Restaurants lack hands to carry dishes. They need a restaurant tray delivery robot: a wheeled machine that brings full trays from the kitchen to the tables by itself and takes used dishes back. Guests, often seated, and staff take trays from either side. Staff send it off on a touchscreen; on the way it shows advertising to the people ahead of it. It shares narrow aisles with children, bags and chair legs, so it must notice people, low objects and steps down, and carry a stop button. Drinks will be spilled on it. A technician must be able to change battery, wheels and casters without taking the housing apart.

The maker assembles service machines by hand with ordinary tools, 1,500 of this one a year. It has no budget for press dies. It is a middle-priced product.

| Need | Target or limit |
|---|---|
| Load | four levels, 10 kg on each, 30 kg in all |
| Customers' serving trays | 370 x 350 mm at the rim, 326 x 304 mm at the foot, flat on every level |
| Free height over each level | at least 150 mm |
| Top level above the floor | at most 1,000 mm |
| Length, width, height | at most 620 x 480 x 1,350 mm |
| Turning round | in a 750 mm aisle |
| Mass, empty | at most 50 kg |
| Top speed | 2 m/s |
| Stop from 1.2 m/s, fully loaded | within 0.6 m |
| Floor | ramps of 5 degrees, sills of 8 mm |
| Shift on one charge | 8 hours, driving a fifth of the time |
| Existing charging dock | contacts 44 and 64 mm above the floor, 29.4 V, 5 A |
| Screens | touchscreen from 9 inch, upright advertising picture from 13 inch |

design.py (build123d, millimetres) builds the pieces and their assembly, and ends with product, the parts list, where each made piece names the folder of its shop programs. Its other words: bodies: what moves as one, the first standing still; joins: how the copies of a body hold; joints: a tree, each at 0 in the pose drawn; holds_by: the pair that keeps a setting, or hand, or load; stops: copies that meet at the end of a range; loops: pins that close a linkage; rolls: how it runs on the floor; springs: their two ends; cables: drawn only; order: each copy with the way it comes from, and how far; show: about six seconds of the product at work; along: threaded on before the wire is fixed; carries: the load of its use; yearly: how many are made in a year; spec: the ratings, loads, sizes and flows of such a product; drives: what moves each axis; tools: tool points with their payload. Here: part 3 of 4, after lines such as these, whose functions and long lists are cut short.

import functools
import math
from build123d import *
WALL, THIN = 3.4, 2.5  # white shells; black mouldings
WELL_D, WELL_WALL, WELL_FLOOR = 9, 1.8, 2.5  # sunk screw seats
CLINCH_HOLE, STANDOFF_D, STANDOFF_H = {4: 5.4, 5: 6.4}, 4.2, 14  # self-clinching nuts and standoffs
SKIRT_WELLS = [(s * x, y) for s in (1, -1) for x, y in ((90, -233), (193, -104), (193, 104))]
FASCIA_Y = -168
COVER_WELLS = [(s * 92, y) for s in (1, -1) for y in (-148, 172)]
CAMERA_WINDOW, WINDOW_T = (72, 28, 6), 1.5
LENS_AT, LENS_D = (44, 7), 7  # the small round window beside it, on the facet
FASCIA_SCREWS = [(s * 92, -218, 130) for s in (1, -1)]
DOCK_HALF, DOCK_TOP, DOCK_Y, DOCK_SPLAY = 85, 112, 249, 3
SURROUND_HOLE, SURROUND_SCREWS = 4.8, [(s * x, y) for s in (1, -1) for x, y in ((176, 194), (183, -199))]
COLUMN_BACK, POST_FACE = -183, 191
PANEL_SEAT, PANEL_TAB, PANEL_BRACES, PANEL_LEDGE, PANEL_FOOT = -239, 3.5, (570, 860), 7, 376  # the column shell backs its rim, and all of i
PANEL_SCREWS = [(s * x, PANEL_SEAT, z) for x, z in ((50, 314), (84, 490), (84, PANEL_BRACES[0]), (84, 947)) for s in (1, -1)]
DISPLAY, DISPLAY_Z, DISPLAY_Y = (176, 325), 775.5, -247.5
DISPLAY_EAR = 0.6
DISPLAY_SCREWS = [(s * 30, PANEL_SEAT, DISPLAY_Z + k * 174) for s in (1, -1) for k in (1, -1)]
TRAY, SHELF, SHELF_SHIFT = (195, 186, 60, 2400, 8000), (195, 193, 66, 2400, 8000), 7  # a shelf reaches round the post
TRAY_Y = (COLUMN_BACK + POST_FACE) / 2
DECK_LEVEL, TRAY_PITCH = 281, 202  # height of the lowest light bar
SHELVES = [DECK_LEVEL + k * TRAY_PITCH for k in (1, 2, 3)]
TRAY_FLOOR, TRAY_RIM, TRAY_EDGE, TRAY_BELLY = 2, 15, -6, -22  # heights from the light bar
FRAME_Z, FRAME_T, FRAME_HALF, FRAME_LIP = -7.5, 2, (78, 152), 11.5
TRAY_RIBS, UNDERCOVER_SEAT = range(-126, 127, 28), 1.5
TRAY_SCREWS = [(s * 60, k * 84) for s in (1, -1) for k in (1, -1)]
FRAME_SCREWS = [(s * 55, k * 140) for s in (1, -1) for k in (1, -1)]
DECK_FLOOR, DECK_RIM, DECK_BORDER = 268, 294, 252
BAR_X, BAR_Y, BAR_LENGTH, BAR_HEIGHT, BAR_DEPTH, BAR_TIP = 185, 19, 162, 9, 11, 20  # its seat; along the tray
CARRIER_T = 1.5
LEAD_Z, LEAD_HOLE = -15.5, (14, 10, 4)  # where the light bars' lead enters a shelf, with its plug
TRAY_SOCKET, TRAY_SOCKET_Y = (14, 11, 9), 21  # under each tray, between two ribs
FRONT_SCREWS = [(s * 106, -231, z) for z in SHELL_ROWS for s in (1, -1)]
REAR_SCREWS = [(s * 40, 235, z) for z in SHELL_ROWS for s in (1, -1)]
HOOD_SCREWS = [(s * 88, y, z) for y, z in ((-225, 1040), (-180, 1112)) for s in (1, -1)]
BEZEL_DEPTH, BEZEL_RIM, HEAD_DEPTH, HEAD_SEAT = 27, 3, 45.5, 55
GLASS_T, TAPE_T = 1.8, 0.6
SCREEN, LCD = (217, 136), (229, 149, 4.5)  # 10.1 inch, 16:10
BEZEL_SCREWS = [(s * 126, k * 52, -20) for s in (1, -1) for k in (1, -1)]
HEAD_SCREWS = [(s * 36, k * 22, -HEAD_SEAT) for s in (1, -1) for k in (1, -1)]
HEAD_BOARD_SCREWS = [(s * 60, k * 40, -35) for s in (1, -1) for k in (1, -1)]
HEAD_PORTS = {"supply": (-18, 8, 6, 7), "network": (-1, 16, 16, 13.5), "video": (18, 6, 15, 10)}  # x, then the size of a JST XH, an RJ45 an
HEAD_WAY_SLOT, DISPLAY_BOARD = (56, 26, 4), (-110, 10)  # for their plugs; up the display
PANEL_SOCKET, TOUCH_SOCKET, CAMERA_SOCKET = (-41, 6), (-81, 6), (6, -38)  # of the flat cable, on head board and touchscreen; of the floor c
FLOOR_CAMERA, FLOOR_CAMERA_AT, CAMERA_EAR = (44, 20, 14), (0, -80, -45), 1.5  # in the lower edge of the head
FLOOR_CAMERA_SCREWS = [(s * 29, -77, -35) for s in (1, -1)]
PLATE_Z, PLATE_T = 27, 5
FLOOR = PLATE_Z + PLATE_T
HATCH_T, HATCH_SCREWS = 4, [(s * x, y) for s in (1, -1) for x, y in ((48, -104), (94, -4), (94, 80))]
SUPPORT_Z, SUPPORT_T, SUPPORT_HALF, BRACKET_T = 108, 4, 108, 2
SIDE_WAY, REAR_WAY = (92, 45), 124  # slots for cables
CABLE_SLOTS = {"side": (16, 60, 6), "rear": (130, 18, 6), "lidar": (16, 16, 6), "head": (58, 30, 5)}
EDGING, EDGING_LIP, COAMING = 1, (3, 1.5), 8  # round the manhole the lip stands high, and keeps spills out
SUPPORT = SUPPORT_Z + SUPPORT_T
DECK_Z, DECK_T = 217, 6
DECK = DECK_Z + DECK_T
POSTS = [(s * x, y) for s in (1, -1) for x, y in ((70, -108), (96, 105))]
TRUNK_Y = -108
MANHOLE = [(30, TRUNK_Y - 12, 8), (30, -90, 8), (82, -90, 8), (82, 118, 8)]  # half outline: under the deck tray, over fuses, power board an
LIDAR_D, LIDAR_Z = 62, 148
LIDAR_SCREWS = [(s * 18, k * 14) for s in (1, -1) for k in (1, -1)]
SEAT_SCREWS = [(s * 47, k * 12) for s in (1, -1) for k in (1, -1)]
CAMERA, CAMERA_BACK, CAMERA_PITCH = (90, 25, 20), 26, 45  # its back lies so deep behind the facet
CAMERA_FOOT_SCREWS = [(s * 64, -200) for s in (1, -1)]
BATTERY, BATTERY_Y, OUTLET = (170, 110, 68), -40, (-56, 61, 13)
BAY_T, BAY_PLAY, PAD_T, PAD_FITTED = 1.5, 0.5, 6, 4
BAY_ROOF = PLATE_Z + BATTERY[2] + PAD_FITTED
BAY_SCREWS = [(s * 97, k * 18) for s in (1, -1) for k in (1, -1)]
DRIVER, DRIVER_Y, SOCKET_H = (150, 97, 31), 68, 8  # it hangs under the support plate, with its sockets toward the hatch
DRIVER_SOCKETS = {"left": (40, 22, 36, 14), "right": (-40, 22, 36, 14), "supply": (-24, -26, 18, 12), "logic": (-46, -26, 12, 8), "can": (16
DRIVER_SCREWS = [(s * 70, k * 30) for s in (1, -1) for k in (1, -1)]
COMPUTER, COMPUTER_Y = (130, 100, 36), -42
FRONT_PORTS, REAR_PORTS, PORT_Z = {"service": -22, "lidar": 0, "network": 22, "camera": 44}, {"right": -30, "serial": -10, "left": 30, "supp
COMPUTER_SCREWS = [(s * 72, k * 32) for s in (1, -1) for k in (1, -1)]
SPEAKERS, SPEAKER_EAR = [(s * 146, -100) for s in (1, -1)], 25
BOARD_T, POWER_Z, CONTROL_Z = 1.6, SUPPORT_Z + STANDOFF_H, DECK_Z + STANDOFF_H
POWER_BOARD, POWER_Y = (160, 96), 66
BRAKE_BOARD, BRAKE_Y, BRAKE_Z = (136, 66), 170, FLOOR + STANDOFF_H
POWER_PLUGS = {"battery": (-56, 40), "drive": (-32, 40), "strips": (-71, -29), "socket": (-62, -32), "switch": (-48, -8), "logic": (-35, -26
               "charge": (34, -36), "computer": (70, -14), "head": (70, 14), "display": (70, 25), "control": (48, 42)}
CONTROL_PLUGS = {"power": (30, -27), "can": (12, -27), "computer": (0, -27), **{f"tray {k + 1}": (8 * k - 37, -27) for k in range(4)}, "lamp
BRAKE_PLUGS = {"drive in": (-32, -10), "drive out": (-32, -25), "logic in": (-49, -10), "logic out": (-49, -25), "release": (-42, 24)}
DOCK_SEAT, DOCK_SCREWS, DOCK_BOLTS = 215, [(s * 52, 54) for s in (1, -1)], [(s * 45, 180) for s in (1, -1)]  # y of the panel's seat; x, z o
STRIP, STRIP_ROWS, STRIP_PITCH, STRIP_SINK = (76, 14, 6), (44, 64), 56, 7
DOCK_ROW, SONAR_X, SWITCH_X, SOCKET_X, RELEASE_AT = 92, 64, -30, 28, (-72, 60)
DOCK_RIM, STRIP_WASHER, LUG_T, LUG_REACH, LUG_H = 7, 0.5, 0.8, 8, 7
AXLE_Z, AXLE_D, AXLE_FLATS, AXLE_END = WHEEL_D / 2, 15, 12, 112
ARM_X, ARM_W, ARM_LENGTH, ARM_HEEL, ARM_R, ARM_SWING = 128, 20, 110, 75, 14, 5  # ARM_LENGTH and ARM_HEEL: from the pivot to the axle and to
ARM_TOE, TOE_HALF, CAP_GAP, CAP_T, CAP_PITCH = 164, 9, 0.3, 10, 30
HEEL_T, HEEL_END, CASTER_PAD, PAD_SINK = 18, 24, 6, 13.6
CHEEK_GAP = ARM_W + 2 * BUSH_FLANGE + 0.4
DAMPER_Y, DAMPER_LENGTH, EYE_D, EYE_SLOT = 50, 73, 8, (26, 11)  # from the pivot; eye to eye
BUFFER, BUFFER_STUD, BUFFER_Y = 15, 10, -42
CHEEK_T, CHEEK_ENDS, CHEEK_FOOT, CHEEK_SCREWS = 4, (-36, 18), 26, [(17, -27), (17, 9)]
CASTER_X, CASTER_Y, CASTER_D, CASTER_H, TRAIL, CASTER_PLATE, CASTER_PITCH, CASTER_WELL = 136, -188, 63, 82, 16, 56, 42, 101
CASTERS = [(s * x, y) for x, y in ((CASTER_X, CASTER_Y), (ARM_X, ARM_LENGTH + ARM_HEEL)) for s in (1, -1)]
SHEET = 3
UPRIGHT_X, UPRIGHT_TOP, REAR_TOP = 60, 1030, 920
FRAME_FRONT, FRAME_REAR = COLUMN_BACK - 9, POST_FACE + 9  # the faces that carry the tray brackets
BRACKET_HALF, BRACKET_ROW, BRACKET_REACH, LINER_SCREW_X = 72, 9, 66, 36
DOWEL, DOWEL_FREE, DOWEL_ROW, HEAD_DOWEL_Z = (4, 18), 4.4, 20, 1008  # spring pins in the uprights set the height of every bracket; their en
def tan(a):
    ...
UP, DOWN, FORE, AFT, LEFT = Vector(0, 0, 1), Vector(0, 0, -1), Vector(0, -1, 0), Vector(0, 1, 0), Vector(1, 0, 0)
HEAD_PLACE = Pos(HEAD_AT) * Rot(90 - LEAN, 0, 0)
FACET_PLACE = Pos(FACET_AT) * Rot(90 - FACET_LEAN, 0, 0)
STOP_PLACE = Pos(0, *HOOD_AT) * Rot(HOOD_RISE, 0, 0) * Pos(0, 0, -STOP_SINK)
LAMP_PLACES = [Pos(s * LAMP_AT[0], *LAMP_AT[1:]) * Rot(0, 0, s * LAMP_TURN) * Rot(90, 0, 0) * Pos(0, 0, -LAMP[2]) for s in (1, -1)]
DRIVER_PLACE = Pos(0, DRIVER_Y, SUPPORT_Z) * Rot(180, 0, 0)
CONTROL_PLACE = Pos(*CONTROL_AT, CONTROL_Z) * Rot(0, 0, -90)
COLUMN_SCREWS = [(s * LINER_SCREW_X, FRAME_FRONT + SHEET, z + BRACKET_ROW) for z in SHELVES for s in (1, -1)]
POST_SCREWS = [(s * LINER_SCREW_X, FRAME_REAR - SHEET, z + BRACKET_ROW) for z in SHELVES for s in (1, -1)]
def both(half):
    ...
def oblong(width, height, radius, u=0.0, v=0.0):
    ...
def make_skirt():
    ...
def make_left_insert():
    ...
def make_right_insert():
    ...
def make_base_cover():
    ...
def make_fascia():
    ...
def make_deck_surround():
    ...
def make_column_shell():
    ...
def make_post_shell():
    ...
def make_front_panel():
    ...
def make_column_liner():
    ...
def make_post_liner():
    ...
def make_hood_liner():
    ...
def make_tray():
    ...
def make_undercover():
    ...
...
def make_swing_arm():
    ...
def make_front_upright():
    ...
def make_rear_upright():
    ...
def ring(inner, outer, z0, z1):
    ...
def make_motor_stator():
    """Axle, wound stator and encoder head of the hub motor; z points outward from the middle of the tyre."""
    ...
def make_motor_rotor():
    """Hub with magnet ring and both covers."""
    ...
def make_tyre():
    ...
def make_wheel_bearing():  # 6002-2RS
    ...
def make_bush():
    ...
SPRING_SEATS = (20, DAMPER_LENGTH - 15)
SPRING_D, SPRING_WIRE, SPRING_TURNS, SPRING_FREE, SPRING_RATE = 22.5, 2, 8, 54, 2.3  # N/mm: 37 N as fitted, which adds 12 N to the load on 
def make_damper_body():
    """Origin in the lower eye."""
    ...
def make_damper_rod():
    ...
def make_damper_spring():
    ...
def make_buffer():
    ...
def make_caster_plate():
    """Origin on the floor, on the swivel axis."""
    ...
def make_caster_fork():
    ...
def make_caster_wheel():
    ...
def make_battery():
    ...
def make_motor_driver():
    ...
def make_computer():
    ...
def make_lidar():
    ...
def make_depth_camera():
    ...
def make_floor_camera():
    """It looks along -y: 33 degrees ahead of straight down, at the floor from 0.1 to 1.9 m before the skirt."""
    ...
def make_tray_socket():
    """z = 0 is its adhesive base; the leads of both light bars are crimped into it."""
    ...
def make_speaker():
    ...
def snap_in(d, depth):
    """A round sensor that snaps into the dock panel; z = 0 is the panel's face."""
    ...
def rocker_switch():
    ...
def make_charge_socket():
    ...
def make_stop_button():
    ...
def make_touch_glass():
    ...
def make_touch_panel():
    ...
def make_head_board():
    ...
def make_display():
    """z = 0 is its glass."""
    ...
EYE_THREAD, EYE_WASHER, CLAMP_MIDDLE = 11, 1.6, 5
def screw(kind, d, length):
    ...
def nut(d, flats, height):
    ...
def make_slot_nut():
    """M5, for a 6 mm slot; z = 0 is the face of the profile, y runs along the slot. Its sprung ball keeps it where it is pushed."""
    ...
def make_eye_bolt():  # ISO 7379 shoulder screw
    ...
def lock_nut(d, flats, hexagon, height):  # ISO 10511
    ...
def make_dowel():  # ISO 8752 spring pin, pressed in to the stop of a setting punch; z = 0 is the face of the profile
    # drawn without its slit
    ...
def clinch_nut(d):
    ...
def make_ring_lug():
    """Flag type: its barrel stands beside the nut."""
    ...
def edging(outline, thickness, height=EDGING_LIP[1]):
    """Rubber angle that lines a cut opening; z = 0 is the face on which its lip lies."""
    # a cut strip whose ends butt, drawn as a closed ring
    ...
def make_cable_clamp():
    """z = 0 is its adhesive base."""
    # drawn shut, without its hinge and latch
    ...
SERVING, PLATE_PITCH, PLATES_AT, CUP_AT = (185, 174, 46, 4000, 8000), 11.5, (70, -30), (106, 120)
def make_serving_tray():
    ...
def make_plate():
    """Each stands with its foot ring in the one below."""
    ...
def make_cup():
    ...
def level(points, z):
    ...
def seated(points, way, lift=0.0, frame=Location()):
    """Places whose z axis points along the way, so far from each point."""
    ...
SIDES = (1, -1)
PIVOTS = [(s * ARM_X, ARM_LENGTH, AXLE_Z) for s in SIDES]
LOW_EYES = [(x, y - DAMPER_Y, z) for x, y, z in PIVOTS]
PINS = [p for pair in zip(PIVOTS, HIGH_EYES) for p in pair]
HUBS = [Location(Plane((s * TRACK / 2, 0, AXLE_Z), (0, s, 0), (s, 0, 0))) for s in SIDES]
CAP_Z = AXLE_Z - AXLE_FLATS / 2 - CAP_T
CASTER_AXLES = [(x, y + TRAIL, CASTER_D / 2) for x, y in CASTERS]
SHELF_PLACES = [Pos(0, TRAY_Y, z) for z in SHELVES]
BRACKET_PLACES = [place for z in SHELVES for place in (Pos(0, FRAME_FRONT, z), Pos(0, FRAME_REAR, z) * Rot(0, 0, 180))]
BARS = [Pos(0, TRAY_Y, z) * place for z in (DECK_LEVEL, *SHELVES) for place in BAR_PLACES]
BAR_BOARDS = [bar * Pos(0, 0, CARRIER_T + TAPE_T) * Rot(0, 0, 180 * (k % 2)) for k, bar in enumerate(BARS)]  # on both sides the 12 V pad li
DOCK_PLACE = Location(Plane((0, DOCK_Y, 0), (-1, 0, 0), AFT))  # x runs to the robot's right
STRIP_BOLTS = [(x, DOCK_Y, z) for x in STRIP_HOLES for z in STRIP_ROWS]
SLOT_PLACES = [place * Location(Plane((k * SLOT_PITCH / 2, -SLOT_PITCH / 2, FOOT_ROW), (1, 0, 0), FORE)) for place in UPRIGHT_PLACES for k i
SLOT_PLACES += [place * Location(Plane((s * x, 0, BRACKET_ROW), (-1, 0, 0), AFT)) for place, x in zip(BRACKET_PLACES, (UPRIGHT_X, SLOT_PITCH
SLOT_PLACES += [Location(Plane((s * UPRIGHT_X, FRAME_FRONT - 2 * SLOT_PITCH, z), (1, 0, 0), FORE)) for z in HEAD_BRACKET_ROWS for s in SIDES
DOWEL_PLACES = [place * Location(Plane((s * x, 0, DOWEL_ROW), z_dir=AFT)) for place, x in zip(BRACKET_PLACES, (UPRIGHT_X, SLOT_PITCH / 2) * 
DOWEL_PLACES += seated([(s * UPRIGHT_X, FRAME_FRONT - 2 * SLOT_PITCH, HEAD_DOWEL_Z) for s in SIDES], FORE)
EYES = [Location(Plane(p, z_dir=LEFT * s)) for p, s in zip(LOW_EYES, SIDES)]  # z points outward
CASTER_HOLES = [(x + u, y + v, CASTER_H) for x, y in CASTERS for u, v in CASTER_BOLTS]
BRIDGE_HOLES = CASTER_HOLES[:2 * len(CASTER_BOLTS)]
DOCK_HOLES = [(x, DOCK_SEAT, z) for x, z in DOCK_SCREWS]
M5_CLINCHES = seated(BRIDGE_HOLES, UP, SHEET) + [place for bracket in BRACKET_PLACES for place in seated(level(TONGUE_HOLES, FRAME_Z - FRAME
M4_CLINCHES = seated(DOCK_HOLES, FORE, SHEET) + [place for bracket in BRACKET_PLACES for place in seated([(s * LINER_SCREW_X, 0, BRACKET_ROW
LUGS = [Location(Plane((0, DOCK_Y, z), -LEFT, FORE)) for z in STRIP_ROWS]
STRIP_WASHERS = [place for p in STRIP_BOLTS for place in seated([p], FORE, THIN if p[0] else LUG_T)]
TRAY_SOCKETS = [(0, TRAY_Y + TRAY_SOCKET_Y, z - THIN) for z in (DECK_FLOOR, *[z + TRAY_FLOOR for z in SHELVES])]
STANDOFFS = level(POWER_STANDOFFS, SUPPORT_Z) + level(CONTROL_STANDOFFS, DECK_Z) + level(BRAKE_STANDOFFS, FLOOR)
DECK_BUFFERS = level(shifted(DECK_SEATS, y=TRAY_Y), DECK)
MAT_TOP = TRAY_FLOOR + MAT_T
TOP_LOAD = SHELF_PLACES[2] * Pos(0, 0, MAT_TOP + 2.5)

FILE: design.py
PLATE_COUNT = 6

M3, M4_SHORT, M4, M5, TAP_SMALL, TAP_LARGE = ("ISO7380", 3, 6), ("ISO7380", 4, 6), ("ISO7380", 4, 8), ("ISO7380", 5, 8), ("TAPPING", 2.9, 9.5), ("TAPPING", 3.5, 13)
SCREWS = {  # size and places
    "Pin screw": (("ISO7380", 5, 12), [place for p in PINS for s in SIDES for place in seated([p], LEFT * s, CHEEK_GAP / 2 + CHEEK_T + 1)]),
    "Cap screw": (("ISO4762", 6, 20), seated([(s * ARM_X, k * CAP_PITCH / 2, CAP_Z) for s in SIDES for k in SIDES], DOWN)),  # tightened to 5 N m
    "Pad screw": (("ISO10642", 6, 20), seated([(x + u, y + v, CASTER_H) for x, y in CASTERS[2:] for u, v in PAD_BOLTS], DOWN, 1.12 * 6 - PAD_SINK / 2)),
    "Cheek screw": (("ISO7380", 5, 10), seated(level(CHEEK_BOLTS, PLATE_Z), DOWN)),
    "Caster screw": (M5, seated(CASTER_HOLES, DOWN, 3)),
    "Bridge screw": (M5, seated(level(BRIDGE_BOLTS, FLOOR), UP, SHEET)),
    "Bracket screw": (M5, seated(level(DOCK_BOLTS, FLOOR), UP, SHEET)),
    "Post screw": (("ISO7380", 8, 16), seated(level(POSTS, PLATE_Z), DOWN) + seated(level(POSTS, DECK), UP)),
    "Hatch screw": (M4, seated(level(HATCH_SCREWS, PLATE_Z), DOWN, HATCH_T)),
    "Bay screw": (M4_SHORT, seated(level(shifted(BAY_SCREWS, y=BATTERY_Y), FLOOR), UP, BAY_T)),
    "Driver screw": (M4, seated(level(shifted(DRIVER_SCREWS, y=DRIVER_Y), SUPPORT_Z), DOWN, 3)),
    "Speaker screw": (M4, seated(level(SPEAKER_SCREWS, FLOOR), UP, 3)),
    "Computer screw": (M4_SHORT, seated(level(shifted(COMPUTER_SCREWS, y=COMPUTER_Y), SUPPORT), UP, 2)),
    "Seat screw": (M4_SHORT, seated(level(shifted(SEAT_SCREWS, y=FASCIA_Y) + CAMERA_FOOT_SCREWS, SUPPORT), UP, BRACKET_T)),
    "Lidar screw": (M3, seated(level(shifted(LIDAR_SCREWS, y=FASCIA_Y), LIDAR_Z), DOWN, BRACKET_T)),
    "Camera screw": (M3, seated([(s * CAMERA_PITCH / 2, 0, 0) for s in SIDES], DOWN, BRACKET_T, CAMERA_PLACE)),
    "Board screw": (M3, seated(STANDOFFS, UP, STANDOFF_H + BOARD_T)),
    "Strip screw": (("ISO10642", 3, 12), seated(STRIP_BOLTS, AFT, SHEET - 0.14)),
    "Dock screw": (M4, seated(DOCK_HOLES, AFT, WELL_FLOOR)),
    "Skirt screw": (M4, seated(level(SKIRT_WELLS, FLOOR), UP, WELL_FLOOR)),
    "Fascia screw": (TAP_LARGE, seated(FASCIA_SCREWS, AFT, BRACKET_T)),
    "Cover screw": (M4, seated(level(COVER_WELLS, SUPPORT), UP, WELL_FLOOR)),
    "Upright screw": (("ISO7380", 5, 20), seated(level(CORE_BOLTS, DECK_Z), DOWN)),
    "Foot screw": (M5, seated(level(FOOT_BOLTS, DECK), UP, SHEET)),
    "Slot screw": (M5, [place * Pos(0, 0, SHEET) for place in SLOT_PLACES]),
    "Surround screw": (TAP_LARGE, seated(level(SURROUND_SCREWS, DECK_Z), DOWN)),
    "Liner screw": (M4, seated(COLUMN_SCREWS, AFT, WELL_FLOOR) + seated(POST_SCREWS, FORE, WELL_FLOOR)),
    "Display screw": (("TAPPING", 2.9, 6.5), seated(DISPLAY_SCREWS, AFT, DISPLAY_EAR)),
    "Panel screw": (TAP_SMALL, seated(PANEL_SCREWS, AFT, PANEL_TAB)),
    "Shell screw": (TAP_LARGE, seated(FRONT_SCREWS + HOOD_SCREWS, AFT, WELL_FLOOR) + seated(REAR_SCREWS, FORE, WELL_FLOOR)),
    "Head board screw": (TAP_SMALL, seated(HEAD_BOARD_SCREWS, UP, BOARD_T, HEAD_PLACE)),
    "Floor camera screw": (("TAPPING", 2.9, 6.5), seated(FLOOR_CAMERA_SCREWS, UP, CAMERA_EAR, HEAD_PLACE)),
    "Bezel screw": (TAP_LARGE, seated(BEZEL_SCREWS, DOWN, WELL_FLOOR, HEAD_PLACE)),
    "Head screw": (TAP_LARGE, seated(HEAD_SCREWS, DOWN, SHEET, HEAD_PLACE)),
    "Frame screw": (M5, [place for shelf in SHELF_PLACES for place in seated(level(FRAME_SCREWS, FRAME_Z), UP, 0, shelf)]),
    "Tray screw": (TAP_SMALL, [place for shelf in SHELF_PLACES for place in seated(level(TRAY_SCREWS, FRAME_Z - FRAME_T), DOWN, UNDERCOVER_SEAT, shelf)]),
}
LOCKS = {  # it shakes all day; liquid thread lock would crack the mouldings
    **dict.fromkeys(("Pin", "Cap", "Pad", "Cheek", "Caster", "Bridge", "Bracket", "Post", "Bay", "Computer", "Seat", "Upright", "Foot", "Slot", "Frame"), ", thread lock"),
    **dict.fromkeys(("Hatch", "Driver", "Speaker", "Lidar", "Camera", "Board", "Dock", "Skirt", "Cover", "Liner"), ", nylon patch"),
}


def title(name):
    """A screw's name goes on to say how it is locked."""
    return name + LOCKS.get(name.removesuffix(" screw"), "") * (name in SCREWS)


def screws(name):
    size, places = SCREWS[name]
    return [place * screw(*size) for place in places]


def each(places, piece):
    return [place * piece for place in places]


def spots(points):
    return [Pos(p) for p in points]


if __name__ == "__main__":
    assembly = Compound(children=[
        Pos(0, 0, PLATE_Z) * make_bottom_plate(),  # Bottom plate-1
        *each(spots(level(POSTS, FLOOR)), make_lower_post()),  # Lower post
        Pos(0, 0, SUPPORT_Z) * make_support_plate(),  # Support plate-1
        *each(spots(level(POSTS, SUPPORT)), make_upper_post()),  # Upper post
        Pos(0, 0, DECK_Z) * make_deck_plate(),  # Deck plate-1
        *each([Pos(x, ARM_LENGTH, FLOOR) for x, hand in CHEEK_PLACES if hand > 0], make_left_cheek()),  # Left cheek
        *each([Pos(x, ARM_LENGTH, FLOOR) for x, hand in CHEEK_PLACES if hand < 0], make_right_cheek()),  # Right cheek
        *each(seated(PINS, LEFT), make_pivot_pin()),  # Pivot pin
        *each([place * Pos(0, 0, -1) for place in SCREWS["Pin screw"][1]], ring(5.3, 10, 0, 1)),  # Pin washer
        *each([Pos(p) * Rot(0, 0, 180) for p in PIVOTS], make_swing_arm()),  # Swing arm
        *each(spots(level(CASTERS[2:], CASTER_H)), make_caster_pad()),  # Caster pad
        *each([place for p in PIVOTS for s in SIDES for place in seated([p], LEFT * s, ARM_W / 2)], make_bush()),  # Bush
        *each([eye * Pos(0, 0, ARM_W / 2) for eye in EYES], make_eye_bolt()),  # Eye bolt
        *each([eye * Pos(0, 0, -ARM_W / 2 - EYE_WASHER) for eye in EYES], ring(6.4, 12, 0, EYE_WASHER)),  # Eye washer
        *each([eye * Pos(0, 0, -ARM_W / 2 - EYE_WASHER) * Rot(180, 0, 0) for eye in EYES], lock_nut(6, 10, 5.2, 7)),  # Eye nut
        *each(spots(LOW_EYES), make_damper_body()),  # Damper body
        *each(spots(LOW_EYES), make_damper_rod()),  # Damper rod
        *each(seated(LOW_EYES, UP, SPRING_SEATS[0]), make_damper_spring()),  # Damper spring
        *each(seated(level(BUFFERS, FLOOR), UP) + seated(level(BUFFERS, SUPPORT_Z), DOWN) + seated(DECK_BUFFERS, UP), make_buffer()),  # Buffer
        *each([Pos(s * ARM_X, 0, CAP_Z) for s in SIDES], make_axle_cap()),  # Axle cap
        *each(HUBS, make_motor_stator()),  # Motor stator
        *each(HUBS, make_motor_rotor()),  # Motor rotor
        *each([hub * Pos(0, 0, z) for hub in HUBS for z in (-21, 10)], make_wheel_bearing()),  # Wheel bearing
        *each(HUBS, make_tyre()),  # Tyre
        Pos(0, CASTER_Y, FLOOR) * make_caster_bridge(),  # Caster bridge-1
        *each(spots(CASTERS), make_caster_plate()),  # Caster plate
        *each(spots(CASTERS), make_caster_fork()),  # Caster fork
        *each(seated(CASTER_AXLES, LEFT), make_caster_wheel()),  # Caster wheel
        *each(M5_CLINCHES, clinch_nut(5)),  # M5 clinch nut
        *each(M4_CLINCHES, clinch_nut(4)),  # M4 clinch nut
        Pos(0, 0, PLATE_Z - HATCH_T) * make_hatch(),  # Hatch-1
        Pos(0, BATTERY_Y, PLATE_Z) * make_battery(),  # Battery-1
        Pos(0, BATTERY_Y, BAY_ROOF - PAD_T) * make_battery_pad(),  # Battery pad-1
        Pos(0, BATTERY_Y, FLOOR) * make_battery_bay(),  # Battery bay-1
        DRIVER_PLACE * make_motor_driver(),  # Motor driver-1
        *each(spots(level(SPEAKERS, FLOOR)), make_speaker()),  # Speaker
        Pos(0, COMPUTER_Y, SUPPORT) * make_computer(),  # Computer-1
        *each(spots(STANDOFFS), ring(3, STANDOFF_D, 0, STANDOFF_H)),  # Standoff
        Pos(0, POWER_Y, POWER_Z) * make_power_board(),  # Power board-1
        CONTROL_PLACE * make_control_board(),  # Control board-1
        Pos(0, BRAKE_Y, BRAKE_Z) * make_brake_board(),  # Brake board-1
        *each([Pos(s * SIDE_WAY[0], SIDE_WAY[1], SUPPORT) for s in SIDES], edging(oblong(*CABLE_SLOTS["side"]), SUPPORT_T)),  # Side grommet
        Pos(0, REAR_WAY, SUPPORT) * edging(oblong(*CABLE_SLOTS["rear"]), SUPPORT_T),  # Rear grommet-1
        Pos(0, FASCIA_Y, LIDAR_Z - BRACKET_T) * Rot(180, 0, 0) * edging(oblong(*CABLE_SLOTS["lidar"]), BRACKET_T),  # Lidar grommet-1
        HEAD_PLACE * Pos(0, 0, -HEAD_SEAT - SHEET) * Rot(180, 0, 0) * edging(oblong(*CABLE_SLOTS["head"]), SHEET),  # Head grommet-1
        Pos(0, 0, DECK) * edging(both(MANHOLE), DECK_T, COAMING),  # Manhole edging-1
        *each([Location(Plane((0, FRAME_FRONT, z + BRACKET_ROW), LEFT, FORE)) for z in SHELVES], make_cable_clamp()),  # Cable clamp
        Pos(0, FASCIA_Y, SUPPORT) * make_lidar_seat(),  # Lidar seat-1
        Pos(0, FASCIA_Y, LIDAR_Z) * make_lidar(),  # Lidar-1
        Pos(0, 0, 0) * make_camera_bracket(),  # Camera bracket-1
        CAMERA_PLACE * make_depth_camera(),  # Depth camera-1
        Pos(0, 0, FLOOR) * make_dock_bracket(),  # Dock bracket-1
        Pos(0, 0, 0) * make_dock_panel(),  # Dock panel-1
        *each([DOCK_PLACE * Pos(0, z) for z in STRIP_ROWS], make_charging_strip()),  # Charging strip
        *each(STRIP_WASHERS, ring(3.2, 7, 0, STRIP_WASHER)),  # Strip washer
        *each([place * Pos(0, 0, STRIP_WASHER) for place in STRIP_WASHERS], lock_nut(3, 5.5, 2.4, 4)),  # Strip nut
        *each(LUGS, make_ring_lug()),  # Ring lug
        *each([DOCK_PLACE * Pos(s * SONAR_X, DOCK_ROW) for s in SIDES], snap_in(18, 16)),  # Ultrasonic sensor
        DOCK_PLACE * Pos(0, DOCK_ROW) * snap_in(12, 14),  # Dock receiver-1
        DOCK_PLACE * Pos(-SWITCH_X, DOCK_ROW) * rocker_switch(),  # Power switch-1
        DOCK_PLACE * Pos(-RELEASE_AT[0], RELEASE_AT[1]) * Rot(0, 0, 90) * rocker_switch(),  # Release switch-1
        DOCK_PLACE * Pos(-SOCKET_X, DOCK_ROW) * make_charge_socket(),  # Charge socket-1
        DOCK_PLACE * Pos(-SOCKET_X, DOCK_ROW, -THIN - 4) * nut(8, 13, 4),  # Socket nut-1
        Pos(0, 0, 0) * make_skirt(),  # Skirt-1
        Pos(0, 0, 0) * make_left_insert(),  # Left insert-1
        Pos(0, 0, 0) * make_right_insert(),  # Right insert-1
        Pos(0, 0, 0) * make_fascia(),  # Fascia-1
        FACET_PLACE * Pos(0, 0, -2.5) * make_camera_window(),  # Camera window-1
        FACET_PLACE * Pos(*LENS_AT, -WINDOW_T) * make_lens_window(),  # Lens window-1
        *each(LAMP_PLACES, make_lamp_board()),  # Lamp board
        *each(LAMP_PLACES, make_lamp_diffuser()),  # Lamp diffuser
        Pos(0, 0, 0) * make_base_cover(),  # Base cover-1
        *each(UPRIGHT_PLACES[:2], make_front_upright()),  # Front upright
        UPRIGHT_PLACES[2] * make_rear_upright(),  # Rear upright-1
        *each(UPRIGHT_PLACES, make_upright_foot()),  # Upright foot
        *each(SLOT_PLACES, make_slot_nut()),  # Slot nut
        *each(DOWEL_PLACES, make_dowel()),  # Dowel
        *each(BRACKET_PLACES, make_tray_bracket()),  # Tray bracket
        Pos(0, 0, 0) * make_head_bracket(),  # Head bracket-1
        Pos(0, 0, 0) * make_deck_surround(),  # Deck surround-1
        Pos(0, 0, 0) * make_column_liner(),  # Column liner-1
        Pos(0, 0, 0) * make_post_liner(),  # Post liner-1
        Pos(0, 0, 0) * make_hood_liner(),  # Hood liner-1
        Pos(0, 0, 0) * make_column_shell(),  # Column shell-1
        Pos(0, 0, 0) * make_post_shell(),  # Post shell-1
        Pos(0, 0, 0) * make_front_panel(),  # Front panel-1
        Pos(0, DISPLAY_Y, DISPLAY_Z) * Rot(90, 0, 0) * make_display(),  # Display-1
        STOP_PLACE * make_stop_button(),  # Stop button-1
        STOP_PLACE * Pos(0, 0, -WALL - 5) * nut(22, 26, 5),  # Button nut-1
        HEAD_PLACE * make_head_bezel(),  # Head bezel-1
        HEAD_PLACE * make_head_back(),  # Head back-1
        HEAD_PLACE * Pos(0, 0, -GLASS_T - TAPE_T) * make_screen_tape(),  # Screen tape-1
        HEAD_PLACE * make_touch_glass(),  # Touch glass-1
        HEAD_PLACE * Pos(0, 0, -GLASS_T) * make_touch_panel(),  # Touch panel-1
        HEAD_PLACE * Pos(0, 0, HEAD_BOARD_SCREWS[0][2]) * make_head_board(),  # Head board-1
        HEAD_PLACE * Pos(FLOOR_CAMERA_AT) * make_floor_camera(),  # Floor camera-1
        Pos(0, TRAY_Y, 0) * make_deck_tray(),  # Deck tray-1
        *each(SHELF_PLACES, make_tray_frame()),  # Tray frame
        *each(SHELF_PLACES, make_tray()),  # Tray
        *each(SHELF_PLACES, make_undercover()),  # Undercover
        *each(BARS, make_bar_carrier()),  # Bar carrier
        *each([bar * Pos(0, 0, CARRIER_T) for bar in BARS], make_bar_tape()),  # Bar tape
        *each(BAR_BOARDS, make_bar_board()),  # Bar board
        *each([bar * Pos(0, 0, CARRIER_T) for bar in BARS], make_bar_diffuser()),  # Bar diffuser
        *each(spots(TRAY_SOCKETS), make_tray_socket()),  # Tray socket
        Pos(0, TRAY_Y, DECK_FLOOR) * make_deck_mat(),  # Deck mat-1
        *each([shelf * Pos(0, 0, TRAY_FLOOR) for shelf in SHELF_PLACES], make_shelf_mat()),  # Shelf mat
        SHELF_PLACES[1] * Pos(0, 0, MAT_TOP) * make_serving_tray(),  # Grey serving tray-1
        SHELF_PLACES[2] * Pos(0, 0, MAT_TOP) * make_serving_tray(),  # Cream serving tray-1
        *each([TOP_LOAD * Pos(*PLATES_AT, k * PLATE_PITCH) for k in range(PLATE_COUNT)], make_plate()),  # Plate
        TOP_LOAD * Pos(CUP_AT) * make_cup(),  # Cup-1
        *screws("Pin screw"),  # Pin screw, thread lock
        *screws("Cap screw"),  # Cap screw, thread lock
        *screws("Pad screw"),  # Pad screw, thread lock
        *screws("Cheek screw"),  # Cheek screw, thread lock
        *screws("Caster screw"),  # Caster screw, thread lock
        *screws("Bridge screw"),  # Bridge screw, thread lock
        *screws("Bracket screw"),  # Bracket screw, thread lock
        *screws("Post screw"),  # Post screw, thread lock
        *screws("Hatch screw"),  # Hatch screw, nylon patch
        *screws("Bay screw"),  # Bay screw, thread lock
        *screws("Driver screw"),  # Driver screw, nylon patch
        *screws("Speaker screw"),  # Speaker screw, nylon patch
        *screws("Computer screw"),  # Computer screw, thread lock
        *screws("Seat screw"),  # Seat screw, thread lock
        *screws("Lidar screw"),  # Lidar screw, nylon patch
        *screws("Camera screw"),  # Camera screw, nylon patch
        *screws("Board screw"),  # Board screw, nylon patch
        *screws("Strip screw"),  # Strip screw
        *screws("Dock screw"),  # Dock screw, nylon patch
        *screws("Skirt screw"),  # Skirt screw, nylon patch
        *screws("Fascia screw"),  # Fascia screw
        *screws("Cover screw"),  # Cover screw, nylon patch
        *screws("Upright screw"),  # Upright screw, thread lock
        *screws("Foot screw"),  # Foot screw, thread lock
        *screws("Slot screw"),  # Slot screw, thread lock
        *screws("Surround screw"),  # Surround screw
        *screws("Liner screw"),  # Liner screw, nylon patch
        *screws("Display screw"),  # Display screw
        *screws("Panel screw"),  # Panel screw
        *screws("Shell screw"),  # Shell screw
        *screws("Head board screw"),  # Head board screw
        *screws("Floor camera screw"),  # Floor camera screw
        *screws("Bezel screw"),  # Bezel screw
        *screws("Head screw"),  # Head screw
        *screws("Frame screw"),  # Frame screw, thread lock
        *screws("Tray screw"),  # Tray screw
    ])


# ---------------------------------------------------------------- the product

def xyz(v):
    return [round(c, 3) for c in Vector(v)]


def named(name, first, last=None):
    """Copies 1 to first, or first to last."""
    return [f"{title(name)}-{k}" for k in (range(first, last + 1) if last else range(1, first + 1))]


def made(name, material, finish, **more):
    return {name: {"folder": name.lower().replace(" ", "_"), "material": material, "finish": finish, **more}}


def unit(name, material, finish, grams, **more):
    return {"bought": name, "material": material, "finish": finish, "grams": grams, **more}


def thread(male, d, pitch, start, end):
    return {"male": male, "d": d, "pitch": pitch, "from": list(start), "to": list(end)}


def put(copies, way=None, travel=40, **more):
    step = {"put": [copies] if isinstance(copies, str) else copies, **more}
    return step if way is None else {**step, "from": xyz(way), "travel": travel}


def driven(name, first=1, last=None, well=0):
    """A step that drives screws in, through a well so deep; all of them point the same way."""
    (_, _, length), places = SCREWS[name]
    return put(named(name, first, last or len(places)), Plane(places[first - 1]).z_dir, length + well + 1)


def group(name, steps, way=None, travel=40, **more):
    return [{"group": name, "steps": steps}, put(f"@{name}", way, travel, **more)]


def drive_module(n, hand):
    pins, ends, out = (2 * n - 1, 2 * n), 4 * n - 3, LEFT * SIDES[n - 1]
    steps = [put(f"Swing arm-{n}"), put(f"Bush-{pins[0]}", LEFT, 12), put(f"Bush-{pins[1]}", -LEFT, 12), put(f"Caster pad-{n}", DOWN, 10), driven("Pad screw", *pins),
             put([f"Damper body-{n}", f"Damper rod-{n}", f"Damper spring-{n}"], UP, 30), put(f"Eye bolt-{n}", out, 35), put(f"Eye washer-{n}", -out, 14), put(f"Eye nut-{n}", -out, 14),
             put(named("Pivot pin", *pins), LEFT, 35), put(f"{hand.title()} cheek-1", out, 10), put(f"{hand.title()} cheek-2", -out, CHEEK_FOOT + 4)]
    for k, way in enumerate((LEFT, -LEFT)):
        steps += [put(named(name, ends + k, ends + k + 2)[::2], way, 14) for name in ("Pin washer", "Pin screw")]
    return group(f"{hand} suspension", steps, UP, 80)


def drive_wheel(n):
    return [put([f"Motor stator-{n}", f"Motor rotor-{n}", f"Tyre-{n}", *named("Wheel bearing", 2 * n - 1, 2 * n)], DOWN, 120), put(f"Axle cap-{n}", DOWN, 50), driven("Cap screw", 2 * n - 1, 2 * n, 30)]


def tray_bracket(k):
    """Odd ones lie at the front, and carry a cable clamp."""
    behind, first = (AFT, FORE)[k % 2], len(BRIDGE_HOLES) + 2 * k - 1
    steps = [put(f"Tray bracket-{k}"), put(named("M5 clinch nut", first, first + 1), DOWN, 5), put(named("M4 clinch nut", 2 * k + 1, 2 * k + 2), behind, 5)]
    return [*group(f"bracket {k}", steps + [put(f"Cable clamp-{(k + 1) // 2}", FORE, 5)] * (k % 2), -behind, 20), driven("Slot screw", 2 * k + 5, 2 * k + 6)]


def lit_tray(name, body, row):
    """A tray with its two light bars and their socket; row 0 is the deck."""
    steps = [put(body), put(f"Tray socket-{row + 1}", DOWN, 20)]
    for k in (2 * row + 1, 2 * row + 2):
        steps += [put(f"Bar {part}-{k}", Plane(BARS[k - 1]).z_dir, 15) for part in ("carrier", "tape", "board", "diffuser")]
    return {"group": name, "steps": steps}


def shelf(n):
    """Tray and undercover reach round the post, so they go in tilted. The lead that waits in the column liner's hole is plugged into the tray before the undercover goes on."""
    z = SHELVES[n - 1]
    return [put(f"Tray frame-{n}", path=[[0, 0, 15], [320, 0, 0]]), driven("Frame screw", 4 * n - 3, 4 * n), lit_tray(f"shelf {n}", f"Tray-{n}", n),
            put(f"@shelf {n}", turn={"at": [0, POST_FACE - 1, z + TRAY_RIM], "axis": [1, 0, 0], "angle": -21}, path=[[0, -15, 12], [440, 0, 0]]),
            put(f"Undercover-{n}", turn={"at": [0, TRAY_Y + SHELF_SHIFT + SHELF[1], z + TRAY_BELLY], "axis": [1, 0, 0], "angle": 21}, path=[[0, -12, -20], [440, 0, 0]]), driven("Tray screw", 4 * n - 3, 4 * n, 15)]


def slid_in(copies, lift):
    return put(copies, path=[[0, 0, lift], [420, 0, 0]])


HANDS = ((1, "left"), (2, "right"))
CORNERS = ("front left", "front right", "rear left", "rear right")
HEAD_WAY, FACET_WAY, STOP_WAY = (Plane(place).z_dir for place in (HEAD_PLACE, FACET_PLACE, STOP_PLACE))
WHITE, BLACK, CHARCOAL, POWDER, LIGHT = "#e9e4dc plastic", "#0b0b0d plastic", "#1d1b1f plastic", "dark grey paint", "#1e9bff plastic"
STEEL, STRONG_STEEL, ALLOY = "mild steel S235", "structural steel S355", "aluminium 6061-T6"
HUB_MOTOR = "5.5 inch hub servo motor 24 V 150 W, 1024-line encoder, 5 N m rated, 13 N m peak"
DAMPER = f"coil-over damper {DAMPER_LENGTH} mm, 12 mm stroke, spring {SPRING_RATE} N/mm, free length {SPRING_FREE}"
EDGE_TRIM = "self-adhesive EPDM edge angle, cut to length"
CASTER = f"swivel plate caster {CASTER_D} mm, soft polyurethane tread 75 Shore A, ball races, 600 N"
TOUCHSCREEN = "10.1 inch touchscreen 1280 x 800 with bonded cover glass, 3 W"
WHEEL_TORQUE, WHEEL_PEAK, TOP_SPEED, TRAY_LOAD = 5, 13, 2000, 10  # N m; mm a second; kg

# Cable ways
LOOP_Z, TRUNK_Z, DUCT_Z, OVER_Z, UNDER_Z = 153, 182, DECK + 13, DECK + 25, 90  # over the power board; over the computer; over the coaming; over the control board; under the support plate
LAID_Z, HATCH_Z = DECK + 3, 48  # on the deck plate; between hatch and motor driver
WAY_Y, DUCT_Y, LEAD_X, XT60_HALF = REAR_WAY + 5, FRAME_FRONT - CLAMP_MIDDLE, 95, 3.6  # up through the rear slot; up the column; the motor leads beside the battery

DRIVER_WAY, BRAKE_LOOP = REAR_WAY - 4, 78  # y behind the motor driver; z over the brake board
POLES = (("red", -1), ("black", 1))


def cable(d, colour, *corners, moves=None):
    """Straight runs between the corners, with bends of three and a half diameters; moves: the body that carries its first end."""
    corners = [Vector(p) for p in corners]
    runs = [b - a for a, b in zip(corners, corners[1:])]
    through = [(corners[0], runs[0])]
    for p, a, b in zip(corners[1:], runs, runs[1:]):
        reach = min(3.5 * d * tan(a.get_angle(b) / 2), a.length * (0.95 if a is runs[0] else 0.49), b.length * (0.95 if b is runs[-1] else 0.49))
        through += [(p - a.normalized() * reach, a), (p + b.normalized() * reach, b)]
    through.append((corners[-1], runs[-1]))
    return {"d": d, "finish": f"{colour} rubber", "through": [[moves if moves and k < 2 else "chassis", xyz(p), xyz(way.normalized())] for k, (p, way) in enumerate(through)]}


def pair(d, *corners, apart=(0.7, 0.7, 0)):
    """A red and a black wire side by side."""
    return [cable(d, colour, *[Vector(p) + Vector(apart) * k for p in corners]) for colour, k in POLES]


def plug(name, dx=0.0, top=LOOP_Z):
    """Out of a plug of the power board, and up."""
    x, y = POWER_PLUGS[name]
    return [(x + dx, y + POWER_Y, z) for z in (POWER_Z + BOARD_T + 1, top)]


def control_plug(name, along=0.0, top=OVER_Z):
    u, v = CONTROL_PLUGS[name]
    return [inside(CONTROL_PLACE, u + along, v, z) for z in (BOARD_T + 1, top - CONTROL_Z)]


def down_manhole(name, x, y, z, along=0.0, top=OVER_Z):
    """From a plug of the control board over the edge of the manhole, and down."""
    return [*control_plug(name, along, top), (x, y, top), (x, y, z)]


def port(name, out):
    """Straight out of one of the computer's sockets."""
    x, way = (FRONT_PORTS[name], -1) if name in FRONT_PORTS else (REAR_PORTS[name], 1)
    return [(x, COMPUTER_Y + way * (COMPUTER[1] / 2 + 3 + reach), SUPPORT + PORT_Z) for reach in (0, out)]


def driver_socket(name):
    """From over the hatch up into one of the motor driver's sockets."""
    x, y, z = inside(DRIVER_PLACE, *DRIVER_SOCKETS[name][:2], DRIVER[2] + SOCKET_H)
    return [(x, y, HATCH_Z), (x, y, z)]


def brake_plug(name, top):
    """Out of a plug of the brake board, and up."""
    x, y = BRAKE_PLUGS[name]
    return [(x, y + BRAKE_Y, z) for z in (BRAKE_Z + BOARD_T + 1, top)]


def to_brake(start, name):
    """Down the rear slot, and into a plug of the brake board."""
    x, _, z = start[-1]
    return [*start, (x, WAY_Y, z), (x, WAY_Y, UNDER_Z + 6), *brake_plug(name, UNDER_Z + 6)[::-1]]


def to_driver(start, name):
    """Down behind the motor driver, and under it."""
    x, z = driver_socket(name)[0][0], start[-1][2]
    return [*start, (x, DRIVER_WAY, z), (x, DRIVER_WAY, HATCH_Z), *driver_socket(name)]


def trunk(x, dy=0.0):
    """Through the deck plate, under the deck tray and into the column."""
    return [(x, TRUNK_Y + dy, TRUNK_Z), (x, TRUNK_Y + dy, DUCT_Z), (x, DUCT_Y, DUCT_Z)]


def inside(place, x, y, z):
    return (place * Pos(x, y, z)).position


def to_head(name):
    x, _, _, height = HEAD_PORTS[name]
    return [(x, DUCT_Y, UPRIGHT_TOP + 12), inside(HEAD_PLACE, x, 0, -HEAD_SEAT - 28), inside(HEAD_PLACE, x, 0, HEAD_BOARD_SCREWS[0][2] - height)]


def to_tray(row, z):
    """Along under a tray at height z, and up into its socket."""
    x, y, top = TRAY_SOCKETS[row]
    return [(x, y, z), (x, y, top - TRAY_SOCKET[2] + 1)]


def to_shelf(row):
    """From the control board round the manhole, under the trunk, up the column and out through the liner."""
    (_, y, _), z = control_plug(f"tray {row + 1}")[0], SHELVES[row - 1]
    x, front, lane = 86 + 4 * row, -128 - 4 * row, 4 * row - 15
    return [*control_plug(f"tray {row + 1}"), (x, y, OVER_Z), (x, y, LAID_Z), (x, front, LAID_Z), (lane, front - 20, LAID_Z), (lane, DUCT_Y, LAID_Z),
            (lane, DUCT_Y, z - 60), (0, DUCT_Y - 6, z + LEAD_Z), *to_tray(row, z + LEAD_Z)]


def to_bar(s, row):
    """From a tray's socket to one of its light bars."""
    x, y, z, top = s * BAR_X, TRAY_Y + BAR_Y, (DECK_LEVEL, *SHELVES)[row], TRAY_SOCKETS[row][2]
    low = [(x - s * 14, y, top - 3.5)] if row else [(s * 20, y, top - 3.5), (s * 50, y, OVER_Z + 3), (x - s * 22, y, OVER_Z + 3), (x - s * 13, y, z - 9)]
    return [(s * TRAY_SOCKET[0] / 2, y, top - 3.5), *low, (x - s * 6, y, z), (x + s * (CARRIER_T + TAPE_T), y, z)]


def to_lamp(n):
    return [inside(LAMP_PLACES[n], 0, 0, z) for z in (-12, 0)]


def from_dock(x, z, depth, lane, name, dy=0.0):
    """From the dock panel over the brake board, through the support plate and down into a plug."""
    y, side = POWER_Y + POWER_PLUGS[name][1] + dy, -SIDE_WAY[0] - 3 + (80 - lane) / 2
    rise = [(x, DOCK_Y - depth - 24 + z / 5, w) for w in (z, UNDER_Z)] if z < DOCK_ROW else [(x, DOCK_Y - depth - 16, z)]
    return [(x, DOCK_Y - depth, z), *rise, (-lane, 130, UNDER_Z), (-lane, 84, UNDER_Z), (side, y, UNDER_Z), (side, y, LOOP_Z), *[(u, y, w) for u, _, w in plug(name)[::-1]]]


def to_speaker(s, name, x, y):
    start = port(name, 12)
    _, v, w = start[1]
    return [*start, (s * SIDE_WAY[0], v, w), (s * SIDE_WAY[0], v, UNDER_Z), (s * LEAD_X, 0, UNDER_Z), (s * LEAD_X, -72, UNDER_Z), (x, y, UNDER_Z - 10), (x, y, FLOOR + 24)]


OUTLET_AT, DISPLAY_BACK = Vector(OUTLET) + Vector(0, BATTERY_Y, PLATE_Z), PANEL_SEAT + 5
DECK_LOOP = [(x, 30 + 15 * k, LAID_Z) for k in range(4) for x in (113, 188)[::(-1) ** k]]  # slack, so that the deck tray comes right out before it is unplugged
STOP_LEAD = [*plug("stop", top=TRUNK_Z), *trunk(-22.5), (-22.5, DUCT_Y, UPRIGHT_TOP + 12), inside(HEAD_PLACE, -22.5, 30, -HEAD_SEAT - 21), *[inside(STOP_PLACE, 0, y, -22) for y in (-24, -9.3)]]
SOCKET_LEAD = from_dock(SOCKET_X, DOCK_ROW, 13, 71, "socket")
RELEASE_LEAD = [*[(RELEASE_AT[0], y, z) for y, z in ((DOCK_Y - 17, RELEASE_AT[1]), (DOCK_SEAT + 7, RELEASE_AT[1]), (DOCK_SEAT + 3, BRAKE_LOOP - 4))], *brake_plug("release", BRAKE_LOOP - 4)[::-1]]
BOARD_TOP, PANEL_BACK = HEAD_BOARD_SCREWS[0][2] + BOARD_T, -GLASS_T - LCD[2]

# Rails:
#   battery, 25.2 V, 30 A fuse       -> drive relay -> brake board -> motor driver's power stage (2 x 15 A, 30 A peak; a motor takes 7 A at rated torque and 19 A at peak)
#   battery, 5 A fuse, rocker switch -> the brake board's relays 0.04 A; through the release switch, the motor driver's logic 0.1 A; both converters;
#                                       through the stop button's contact A, the relay coil and the precharge
#   12 V 3 A, first converter        -> head board 0.8 A (touchscreen by a flat cable, floor camera over USB), display 0.6 A,
#                                       control board 0.4 A (light bars behind a 0.75 A resettable fuse; 5 V for the rear sensors, 3.3 V)
#   12 V 3 A, second converter       -> computer 1.6 A, which feeds lidar and depth camera over USB, and both speakers
#   strips or socket, 29.4 V 5 A     -> double diode, 10 A fuse -> battery
# Each hub motor's phases, Hall sensors and encoder share one lead to the driver, which the control board commands over CAN.
# The stop button has two channels. Contact B opens the driver's stop input: it brakes at 1.35 m/s2 and then shorts the phases.
# Contact A opens the coil's feed: a capacitor holds the relay for 1.5 s of that braking, and then the power stage is dead.
# The control board compares both contacts and the voltage behind the relay, and doesn't enable it again if one has failed.
# When power is lost, the motors feed 1.1 ohm on the brake board through the driver's diodes: 144 N at top speed, which is their rated torque, and 80 N at 1.2 m/s.
# After 2 to 3 s a second relay shorts the resistors; laden, on 5 degrees, the robot then creeps at about 0.25 m/s.
# The release switch opens that path and cuts the driver's logic: switched on, stopped or flat, the robot then rolls freely, and can't drive until it is set back.
# The control board reads the voltage at strips and socket. A plug in the socket opens its break contact, which holds the drive relay off, with or without a charger's voltage.
# Plugs of one series and pin count carry the same supply, so that no lead fits a socket that would harm it.
# The rear sensors share one 5 V pair, by splices at the plug that are not drawn
# Plugs are not drawn, only their sockets
CABLES = [
    *pair(3.4, OUTLET_AT, (OUTLET_AT.X, WAY_Y, OUTLET_AT.Z), (OUTLET_AT.X, WAY_Y, LOOP_Z), *plug("battery")[::-1], apart=(XT60_HALF, 0, 0)),
    *[wire for way in (to_brake(plug("drive"), "drive in"), to_driver(brake_plug("drive out", BRAKE_LOOP), "supply")) for wire in pair(3.4, *way, apart=(-XT60_HALF, 0, 0))],
    *[cable(3, "grey", *way) for way in (to_brake([*plug("logic"), (-43, 80, LOOP_Z)], "logic in"), to_driver(brake_plug("logic out", BRAKE_LOOP), "logic"))],
    *[wire for k in SIDES for wire in pair(2, *[Vector(p) + LEFT * 2.2 * k for p in RELEASE_LEAD], apart=(1.1, 0, 0))],  # a pair for each pole
    *[cable(5.5, "black", (s * AXLE_END, 0, AXLE_Z), (s * LEAD_X, 0, AXLE_Z), (s * LEAD_X, driver_socket(hand)[0][1], HATCH_Z), *driver_socket(hand), moves=f"{hand} arm") for s, (_, hand) in zip(SIDES, HANDS)],
    cable(2.5, "grey", *to_driver([*down_manhole("can", 66, -52, TRUNK_Z + 8), (16, 100, TRUNK_Z + 8)], "can")),
    cable(2.5, "grey", *down_manhole("charge", 44, -82, LOOP_Z + 8, top=OVER_Z + 4), *plug("charge", top=LOOP_Z + 8)[::-1]),
    cable(4, "grey", *down_manhole("power", 70, -72, TRUNK_Z - 6), *plug("control", top=TRUNK_Z - 6)[::-1]),
    *pair(2, *plug("computer"), (REAR_PORTS["supply"], 40, LOOP_Z), *port("supply", 14)[::-1], apart=(1, -1, 0)),
    cable(2.5, "grey", *down_manhole("computer", 76, -38, TRUNK_Z - 14), (REAR_PORTS["serial"], 22, TRUNK_Z - 14), *port("serial", 11)[::-1]),
    *[wire for s, (_, hand), at in zip(SIDES, HANDS, SPEAKERS) for wire in pair(1.3, *to_speaker(s, hand, *at))],
    cable(3.5, "black", (0, FASCIA_Y, LIDAR_Z), *port("lidar", COMPUTER_Y - COMPUTER[1] / 2 - 3 - FASCIA_Y)[::-1]),
    cable(3.5, "black", *[inside(CAMERA_PLACE, CAMERA[0] / 2 + x, 0, 8) for x in (0, 15)], (60, -150, SUPPORT + PORT_Z), *port("camera", 25)[::-1]),
    cable(4, "blue", *port("network", 16), *trunk(4, -4), (2, DUCT_Y, DECK_RIM), *to_head("network")),
    *pair(1.6, *plug("head", top=TRUNK_Z), *trunk(11, 4), (11, DUCT_Y, 510), (0, DUCT_Y - 8, 580), (HEAD_PORTS["supply"][0], DUCT_Y, 650), *to_head("supply")),
    *pair(1.6, *plug("display", top=TRUNK_Z), *trunk(18), (18, DUCT_Y, 590), (18, DISPLAY_BACK, 645), (18, DISPLAY_BACK, DISPLAY_Z + DISPLAY_BOARD[0])),
    cable(4, "black", *[(HEAD_PORTS["video"][0], y, DISPLAY_Z + DISPLAY_BOARD[1] + z) for y, z in ((DISPLAY_BACK, 0), (DISPLAY_BACK, 15), (DUCT_Y, 70))], *to_head("video")),
    *[cable(2.4, "yellow", *[Vector(p) + LEFT * 1.2 * s for p in STOP_LEAD]) for s in SIDES],  # a twin core for each channel
    cable(0.5, "white", *[inside(HEAD_PLACE, x, PANEL_SOCKET[1], z) for x, z in ((PANEL_SOCKET[0] - 3, BOARD_TOP + 1), (-108, BOARD_TOP + 1), (-108, -20), (-36, -20), (-36, PANEL_BACK - 1), (TOUCH_SOCKET[0] + 3, PANEL_BACK - 1))]),  # flat: video, backlight and touch
    cable(2.5, "black", *[inside(HEAD_PLACE, CAMERA_SOCKET[0], y, z) for y, z in ((FLOOR_CAMERA_AT[1] + 4, FLOOR_CAMERA_AT[2] + FLOOR_CAMERA[2]), (FLOOR_CAMERA_AT[1] + 4, -14), (CAMERA_SOCKET[1], -14), (CAMERA_SOCKET[1], BOARD_TOP + 6))]),
    *pair(1.2, *control_plug("tray 1"), (*DECK_LOOP[0][:2], OVER_Z), *DECK_LOOP, (88, 70, OVER_Z - 4), *to_tray(0, OVER_Z - 4), apart=(0.5, 0.5, 0.5)),
    *[wire for row in (1, 2, 3) for wire in pair(1.2, *to_shelf(row))],
    *[wire for row in range(4) for s in SIDES for wire in pair(1.2, *to_bar(s, row), apart=(0, 1.8, 0))],
    *pair(1.2, *down_manhole("lamps", 76, 4, TRUNK_Z - 20, top=OVER_Z - 3), (104, -25, 127), (104, -170, 127), (109, -214, 124), *to_lamp(0), apart=(0.7, 0, 0.7)),
    *pair(1.2, *to_lamp(0)[::-1], (96, -226, 100), (-96, -226, 100), *to_lamp(1), apart=(1.4, 0, -0.8)),
    *[cable(2.6, colour, *from_dock(-LUG_REACH, z, LUG_H, 78 + 2 * k, "strips", -2.5 * k)) for (colour, k), z in zip(POLES, STRIP_ROWS[::-1])],
    *pair(2, *SOCKET_LEAD, apart=(1, 1, 0)), cable(1.2, "white", *[Vector(p) + Vector(1.2, -1.2, 1.2) for p in SOCKET_LEAD]),  # the third is the socket's break contact
    *pair(2, *from_dock(SWITCH_X, DOCK_ROW, 17, 66, "switch"), apart=(1, 1, 0)),
    *[cable(2.5, "grey", (x, DOCK_Y - depth, DOCK_ROW), (x, 216, DOCK_ROW), (54 + 4 * k, 150, UNDER_Z + 9), (54 + 4 * k, REAR_WAY - 4, UNDER_Z + 9), (54 + 4 * k, REAR_WAY - 4, TRUNK_Z),
            *down_manhole("sensors", 56, -60 - 3 * k, TRUNK_Z + 16, 4 * k, OVER_Z + 4)[::-1]) for k, x, depth in ((1, SONAR_X, 16), (0, 0, 14), (-1, -SONAR_X, 16))],
]

product = {
    "name": "Restaurant tray delivery robot",
    "yearly": 1500,
    "pieces": {
        **made("Bottom plate", STRONG_STEEL, POWDER), **made("Hatch", STEEL, POWDER), **made("Support plate", STEEL, "zinc steel"), **made("Deck plate", "aluminium 5052-H32", "aluminium"),
        **made("Lower post", "free-cutting steel 11SMnPb30", "zinc steel", threads=[thread(False, 8, 1.25, (0, 0, LOWER_POST), (0, 0, LOWER_POST - POST_THREAD))]),
        **made("Upper post", "free-cutting steel 11SMnPb30", "zinc steel", threads=[thread(True, 8, 1.25, (0, 0, -RELIEF[1]), (0, 0, -POST_STUD))]),
        **made("Left cheek", STEEL, "zinc steel"), **made("Right cheek", STEEL, "zinc steel"), **made("Axle cap", STEEL, "zinc steel"),
        **made("Pivot pin", "stainless steel 303", "stainless steel"), **made("Swing arm", ALLOY, "aluminium"),
        **made("Caster bridge", STEEL, "zinc steel"), **made("Dock bracket", STEEL, "zinc steel"), **made("Caster pad", STEEL, "zinc steel"), **made("Battery bay", STEEL, "zinc steel"), **made("Battery pad", "foam", "black foam"),
        **made("Lidar seat", STEEL, "zinc steel"), **made("Camera bracket", STEEL, "zinc steel"),
        **made("Power board", "FR4", "green"), **made("Control board", "FR4", "green"), **made("Brake board", "FR4", "green"), **made("Lamp board", "FR4", "white"), **made("Bar board", "FR4", "white"),
        **made("Dock panel", "PC-ABS V0", CHARCOAL), **made("Charging strip", "brass C260", "nickel"),
        **made("Skirt", "ABS", WHITE), **made("Left insert", "ABS", BLACK), **made("Right insert", "ABS", BLACK), **made("Base cover", "ABS", BLACK),
        **made("Fascia", "PC", BLACK), **made("Camera window", "acrylic", "#2a2a2e clear"), **made("Lens window", "acrylic", "#2a2a2e clear"), **made("Lamp diffuser", "PC", LIGHT),
        **made("Front upright", "aluminium 6063-T6", "aluminium"), **made("Rear upright", "aluminium 6063-T6", "aluminium"),
        **made("Upright foot", STEEL, "zinc steel"), **made("Tray bracket", STEEL, "zinc steel"), **made("Head bracket", STEEL, "zinc steel"), **made("Tray frame", STRONG_STEEL, "zinc steel"),
        **made("Deck surround", "ABS", WHITE), **made("Column shell", "ABS", WHITE), **made("Post shell", "ABS", WHITE), **made("Front panel", "ABS", WHITE),
        **made("Column liner", "ABS", BLACK), **made("Post liner", "ABS", BLACK), **made("Hood liner", "ABS", BLACK),
        **made("Head bezel", "PC-ABS", WHITE), **made("Head back", "PC-ABS", BLACK), **made("Screen tape", "foam", "#08080a foam"),
        **made("Deck tray", "PC-ABS", CHARCOAL), **made("Tray", "PC-ABS", CHARCOAL), **made("Undercover", "ABS", CHARCOAL),
        **made("Bar carrier", "ABS", "chrome"), **made("Bar tape", "foam", "white foam"), **made("Bar diffuser", "PC", LIGHT),
        **made("Deck mat", "silicone", "#68524e rubber"), **made("Shelf mat", "silicone", "#1d1b1f rubber"),
        "Motor stator": unit(HUB_MOTOR, "steel", "steel", 1150), "Motor rotor": unit(HUB_MOTOR, "aluminium", "aluminium", 1000),
        "Wheel bearing": unit(HUB_MOTOR, "steel", "steel", 30), "Tyre": unit(HUB_MOTOR, "polyurethane", "black rubber", 390),
        "Damper body": unit(DAMPER, "aluminium", "#a02020 paint", 45), "Damper rod": unit(DAMPER, "steel", "steel", 35), "Damper spring": unit(DAMPER, "spring steel", "black paint", 14),
        "Caster plate": unit(CASTER, "steel", "zinc steel", 105), "Caster fork": unit(CASTER, "steel", "zinc steel", 140), "Caster wheel": unit(CASTER, "polyurethane", "grey plastic", 70),
        "Bush": unit("flanged plain bush 12 x 14 x 9, PTFE-lined", "bronze", "bronze", 4),
        "Buffer": unit("rubber buffer 15 x 15 with M4 x 10 stud", "rubber", "black rubber", 6, threads=[thread(True, 4, 0.7, (0, 0, 0), (0, 0, -BUFFER_STUD))]),
        "Battery": unit("lithium-ion battery pack 7S 25.2 V 15 Ah with BMS protection and thermistor, 30 A", "cells", "#2050a0 plastic", 2600),
        "Motor driver": unit("two-channel hub servo driver 24 V, 2 x 15 A, 30 A peak, CAN, with logic supply and stop input", "aluminium", "black paint", 480),
        "Computer": unit("navigation computer 12 V 15 W with fan, audio amplifier and Wi-Fi", "aluminium", "dark grey paint", 700),
        "Lidar": unit("2D lidar 360 degrees 25 m, 5 V 2 W, USB", "ABS", BLACK, 170, threads=[thread(False, 3, 0.5, (x, y, 0), (x, y, 7)) for x, y in LIDAR_SCREWS]),
        "Depth camera": unit("stereo depth camera 90 mm, 5 V 2 W, USB", "aluminium", "dark grey paint", 75, threads=[thread(False, 3, 0.5, (s * CAMERA_PITCH / 2, 0, 0), (s * CAMERA_PITCH / 2, 0, 6)) for s in SIDES]),
        "Floor camera": unit("time-of-flight depth camera 44 mm, 5 V 1 W, USB", "ABS", BLACK, 14),
        "Tray socket": unit("keyed locking socket, 2 pins, 3 A, on a self-adhesive base", "PA6", BLACK, 2),
        "Speaker": unit("boxed loudspeaker 4 ohm 3 W", "ABS", BLACK, 55),
        "Ultrasonic sensor": unit("snap-in ultrasonic range sensor 18 mm, 5 V", "ABS", BLACK, 10), "Dock receiver": unit("snap-in infrared receiver 12 mm, 5 V", "PC", BLACK, 4),
        "Power switch": unit("snap-in rocker switch 21 x 15, 10 A", "PA6", BLACK, 5), "Release switch": unit("snap-in rocker switch 21 x 15, two poles, 16 A", "PA6", "#d8a010 plastic", 6),
        "Charge socket": {"bought": "JACK 5.5x2.1"}, "Socket nut": {"bought": "ISO4035 M8x1"},
        "Stop button": unit("emergency stop button 22 mm, latching, 2 NC, 24 V 3 A", "PA6", "#c0281e plastic", 30, threads=[thread(True, 22, 1.5, (0, 0, 0), (0, 0, -13))]),
        "Button nut": unit("panel nut M22 x 1.5", "PA6", BLACK, 3, threads=[thread(False, 22, 1.5, (0, 0, 0), (0, 0, 5))]),
        "Display": unit("14.5 inch LCD advertising display with driver board, 12 V 7 W, HDMI", "glass", "#060a22 plastic", 950),
        "Touch glass": unit(TOUCHSCREEN, "glass", "#05050c clear", 225), "Touch panel": unit(TOUCHSCREEN, "glass", "#14204e plastic", 200),
        "Head board": unit("Android single-board computer 12 V 5 W with Wi-Fi and microphones", "FR4", "green", 130),
        "Slot nut": unit("T-slot nut M5 with spring ball, slot 6", "steel", "zinc steel", 3, threads=[thread(False, 5, 0.8, (0, 0, -0.8), (0, 0, -5.4))]),
        "Dowel": unit(f"spring pin ISO 8752 {DOWEL[0]} x {DOWEL[1]}", "spring steel", "blackened steel", 1),
        "Eye bolt": unit("shoulder screw ISO 7379 8 x 20, M6", "steel", "blackened steel", 15, threads=[thread(True, 6, 1, (0, 0, -ARM_W), (0, 0, -ARM_W - EYE_THREAD))]),
        "Eye washer": {"bought": "ISO7089 M6"}, "Eye nut": {"bought": "ISO7040 M6"}, "M5 clinch nut": {"bought": "CLINCH M5"}, "M4 clinch nut": {"bought": "CLINCH M4"},
        **{name: unit(EDGE_TRIM, "rubber", "black rubber", grams) for name, grams in (("Side grommet", 2), ("Rear grommet", 3), ("Lidar grommet", 1), ("Head grommet", 2))},
        "Manhole edging": unit("self-adhesive EPDM edge profile with an 8 mm upstand, cut to length, ends bonded", "rubber", "black rubber", 36),
        "Cable clamp": unit("self-adhesive flat cable clamp 50 mm, hinged", "PA6", "white plastic", 4), "Ring lug": unit("flag ring terminal M3, 1.5 mm2", "copper", "tin", 1),
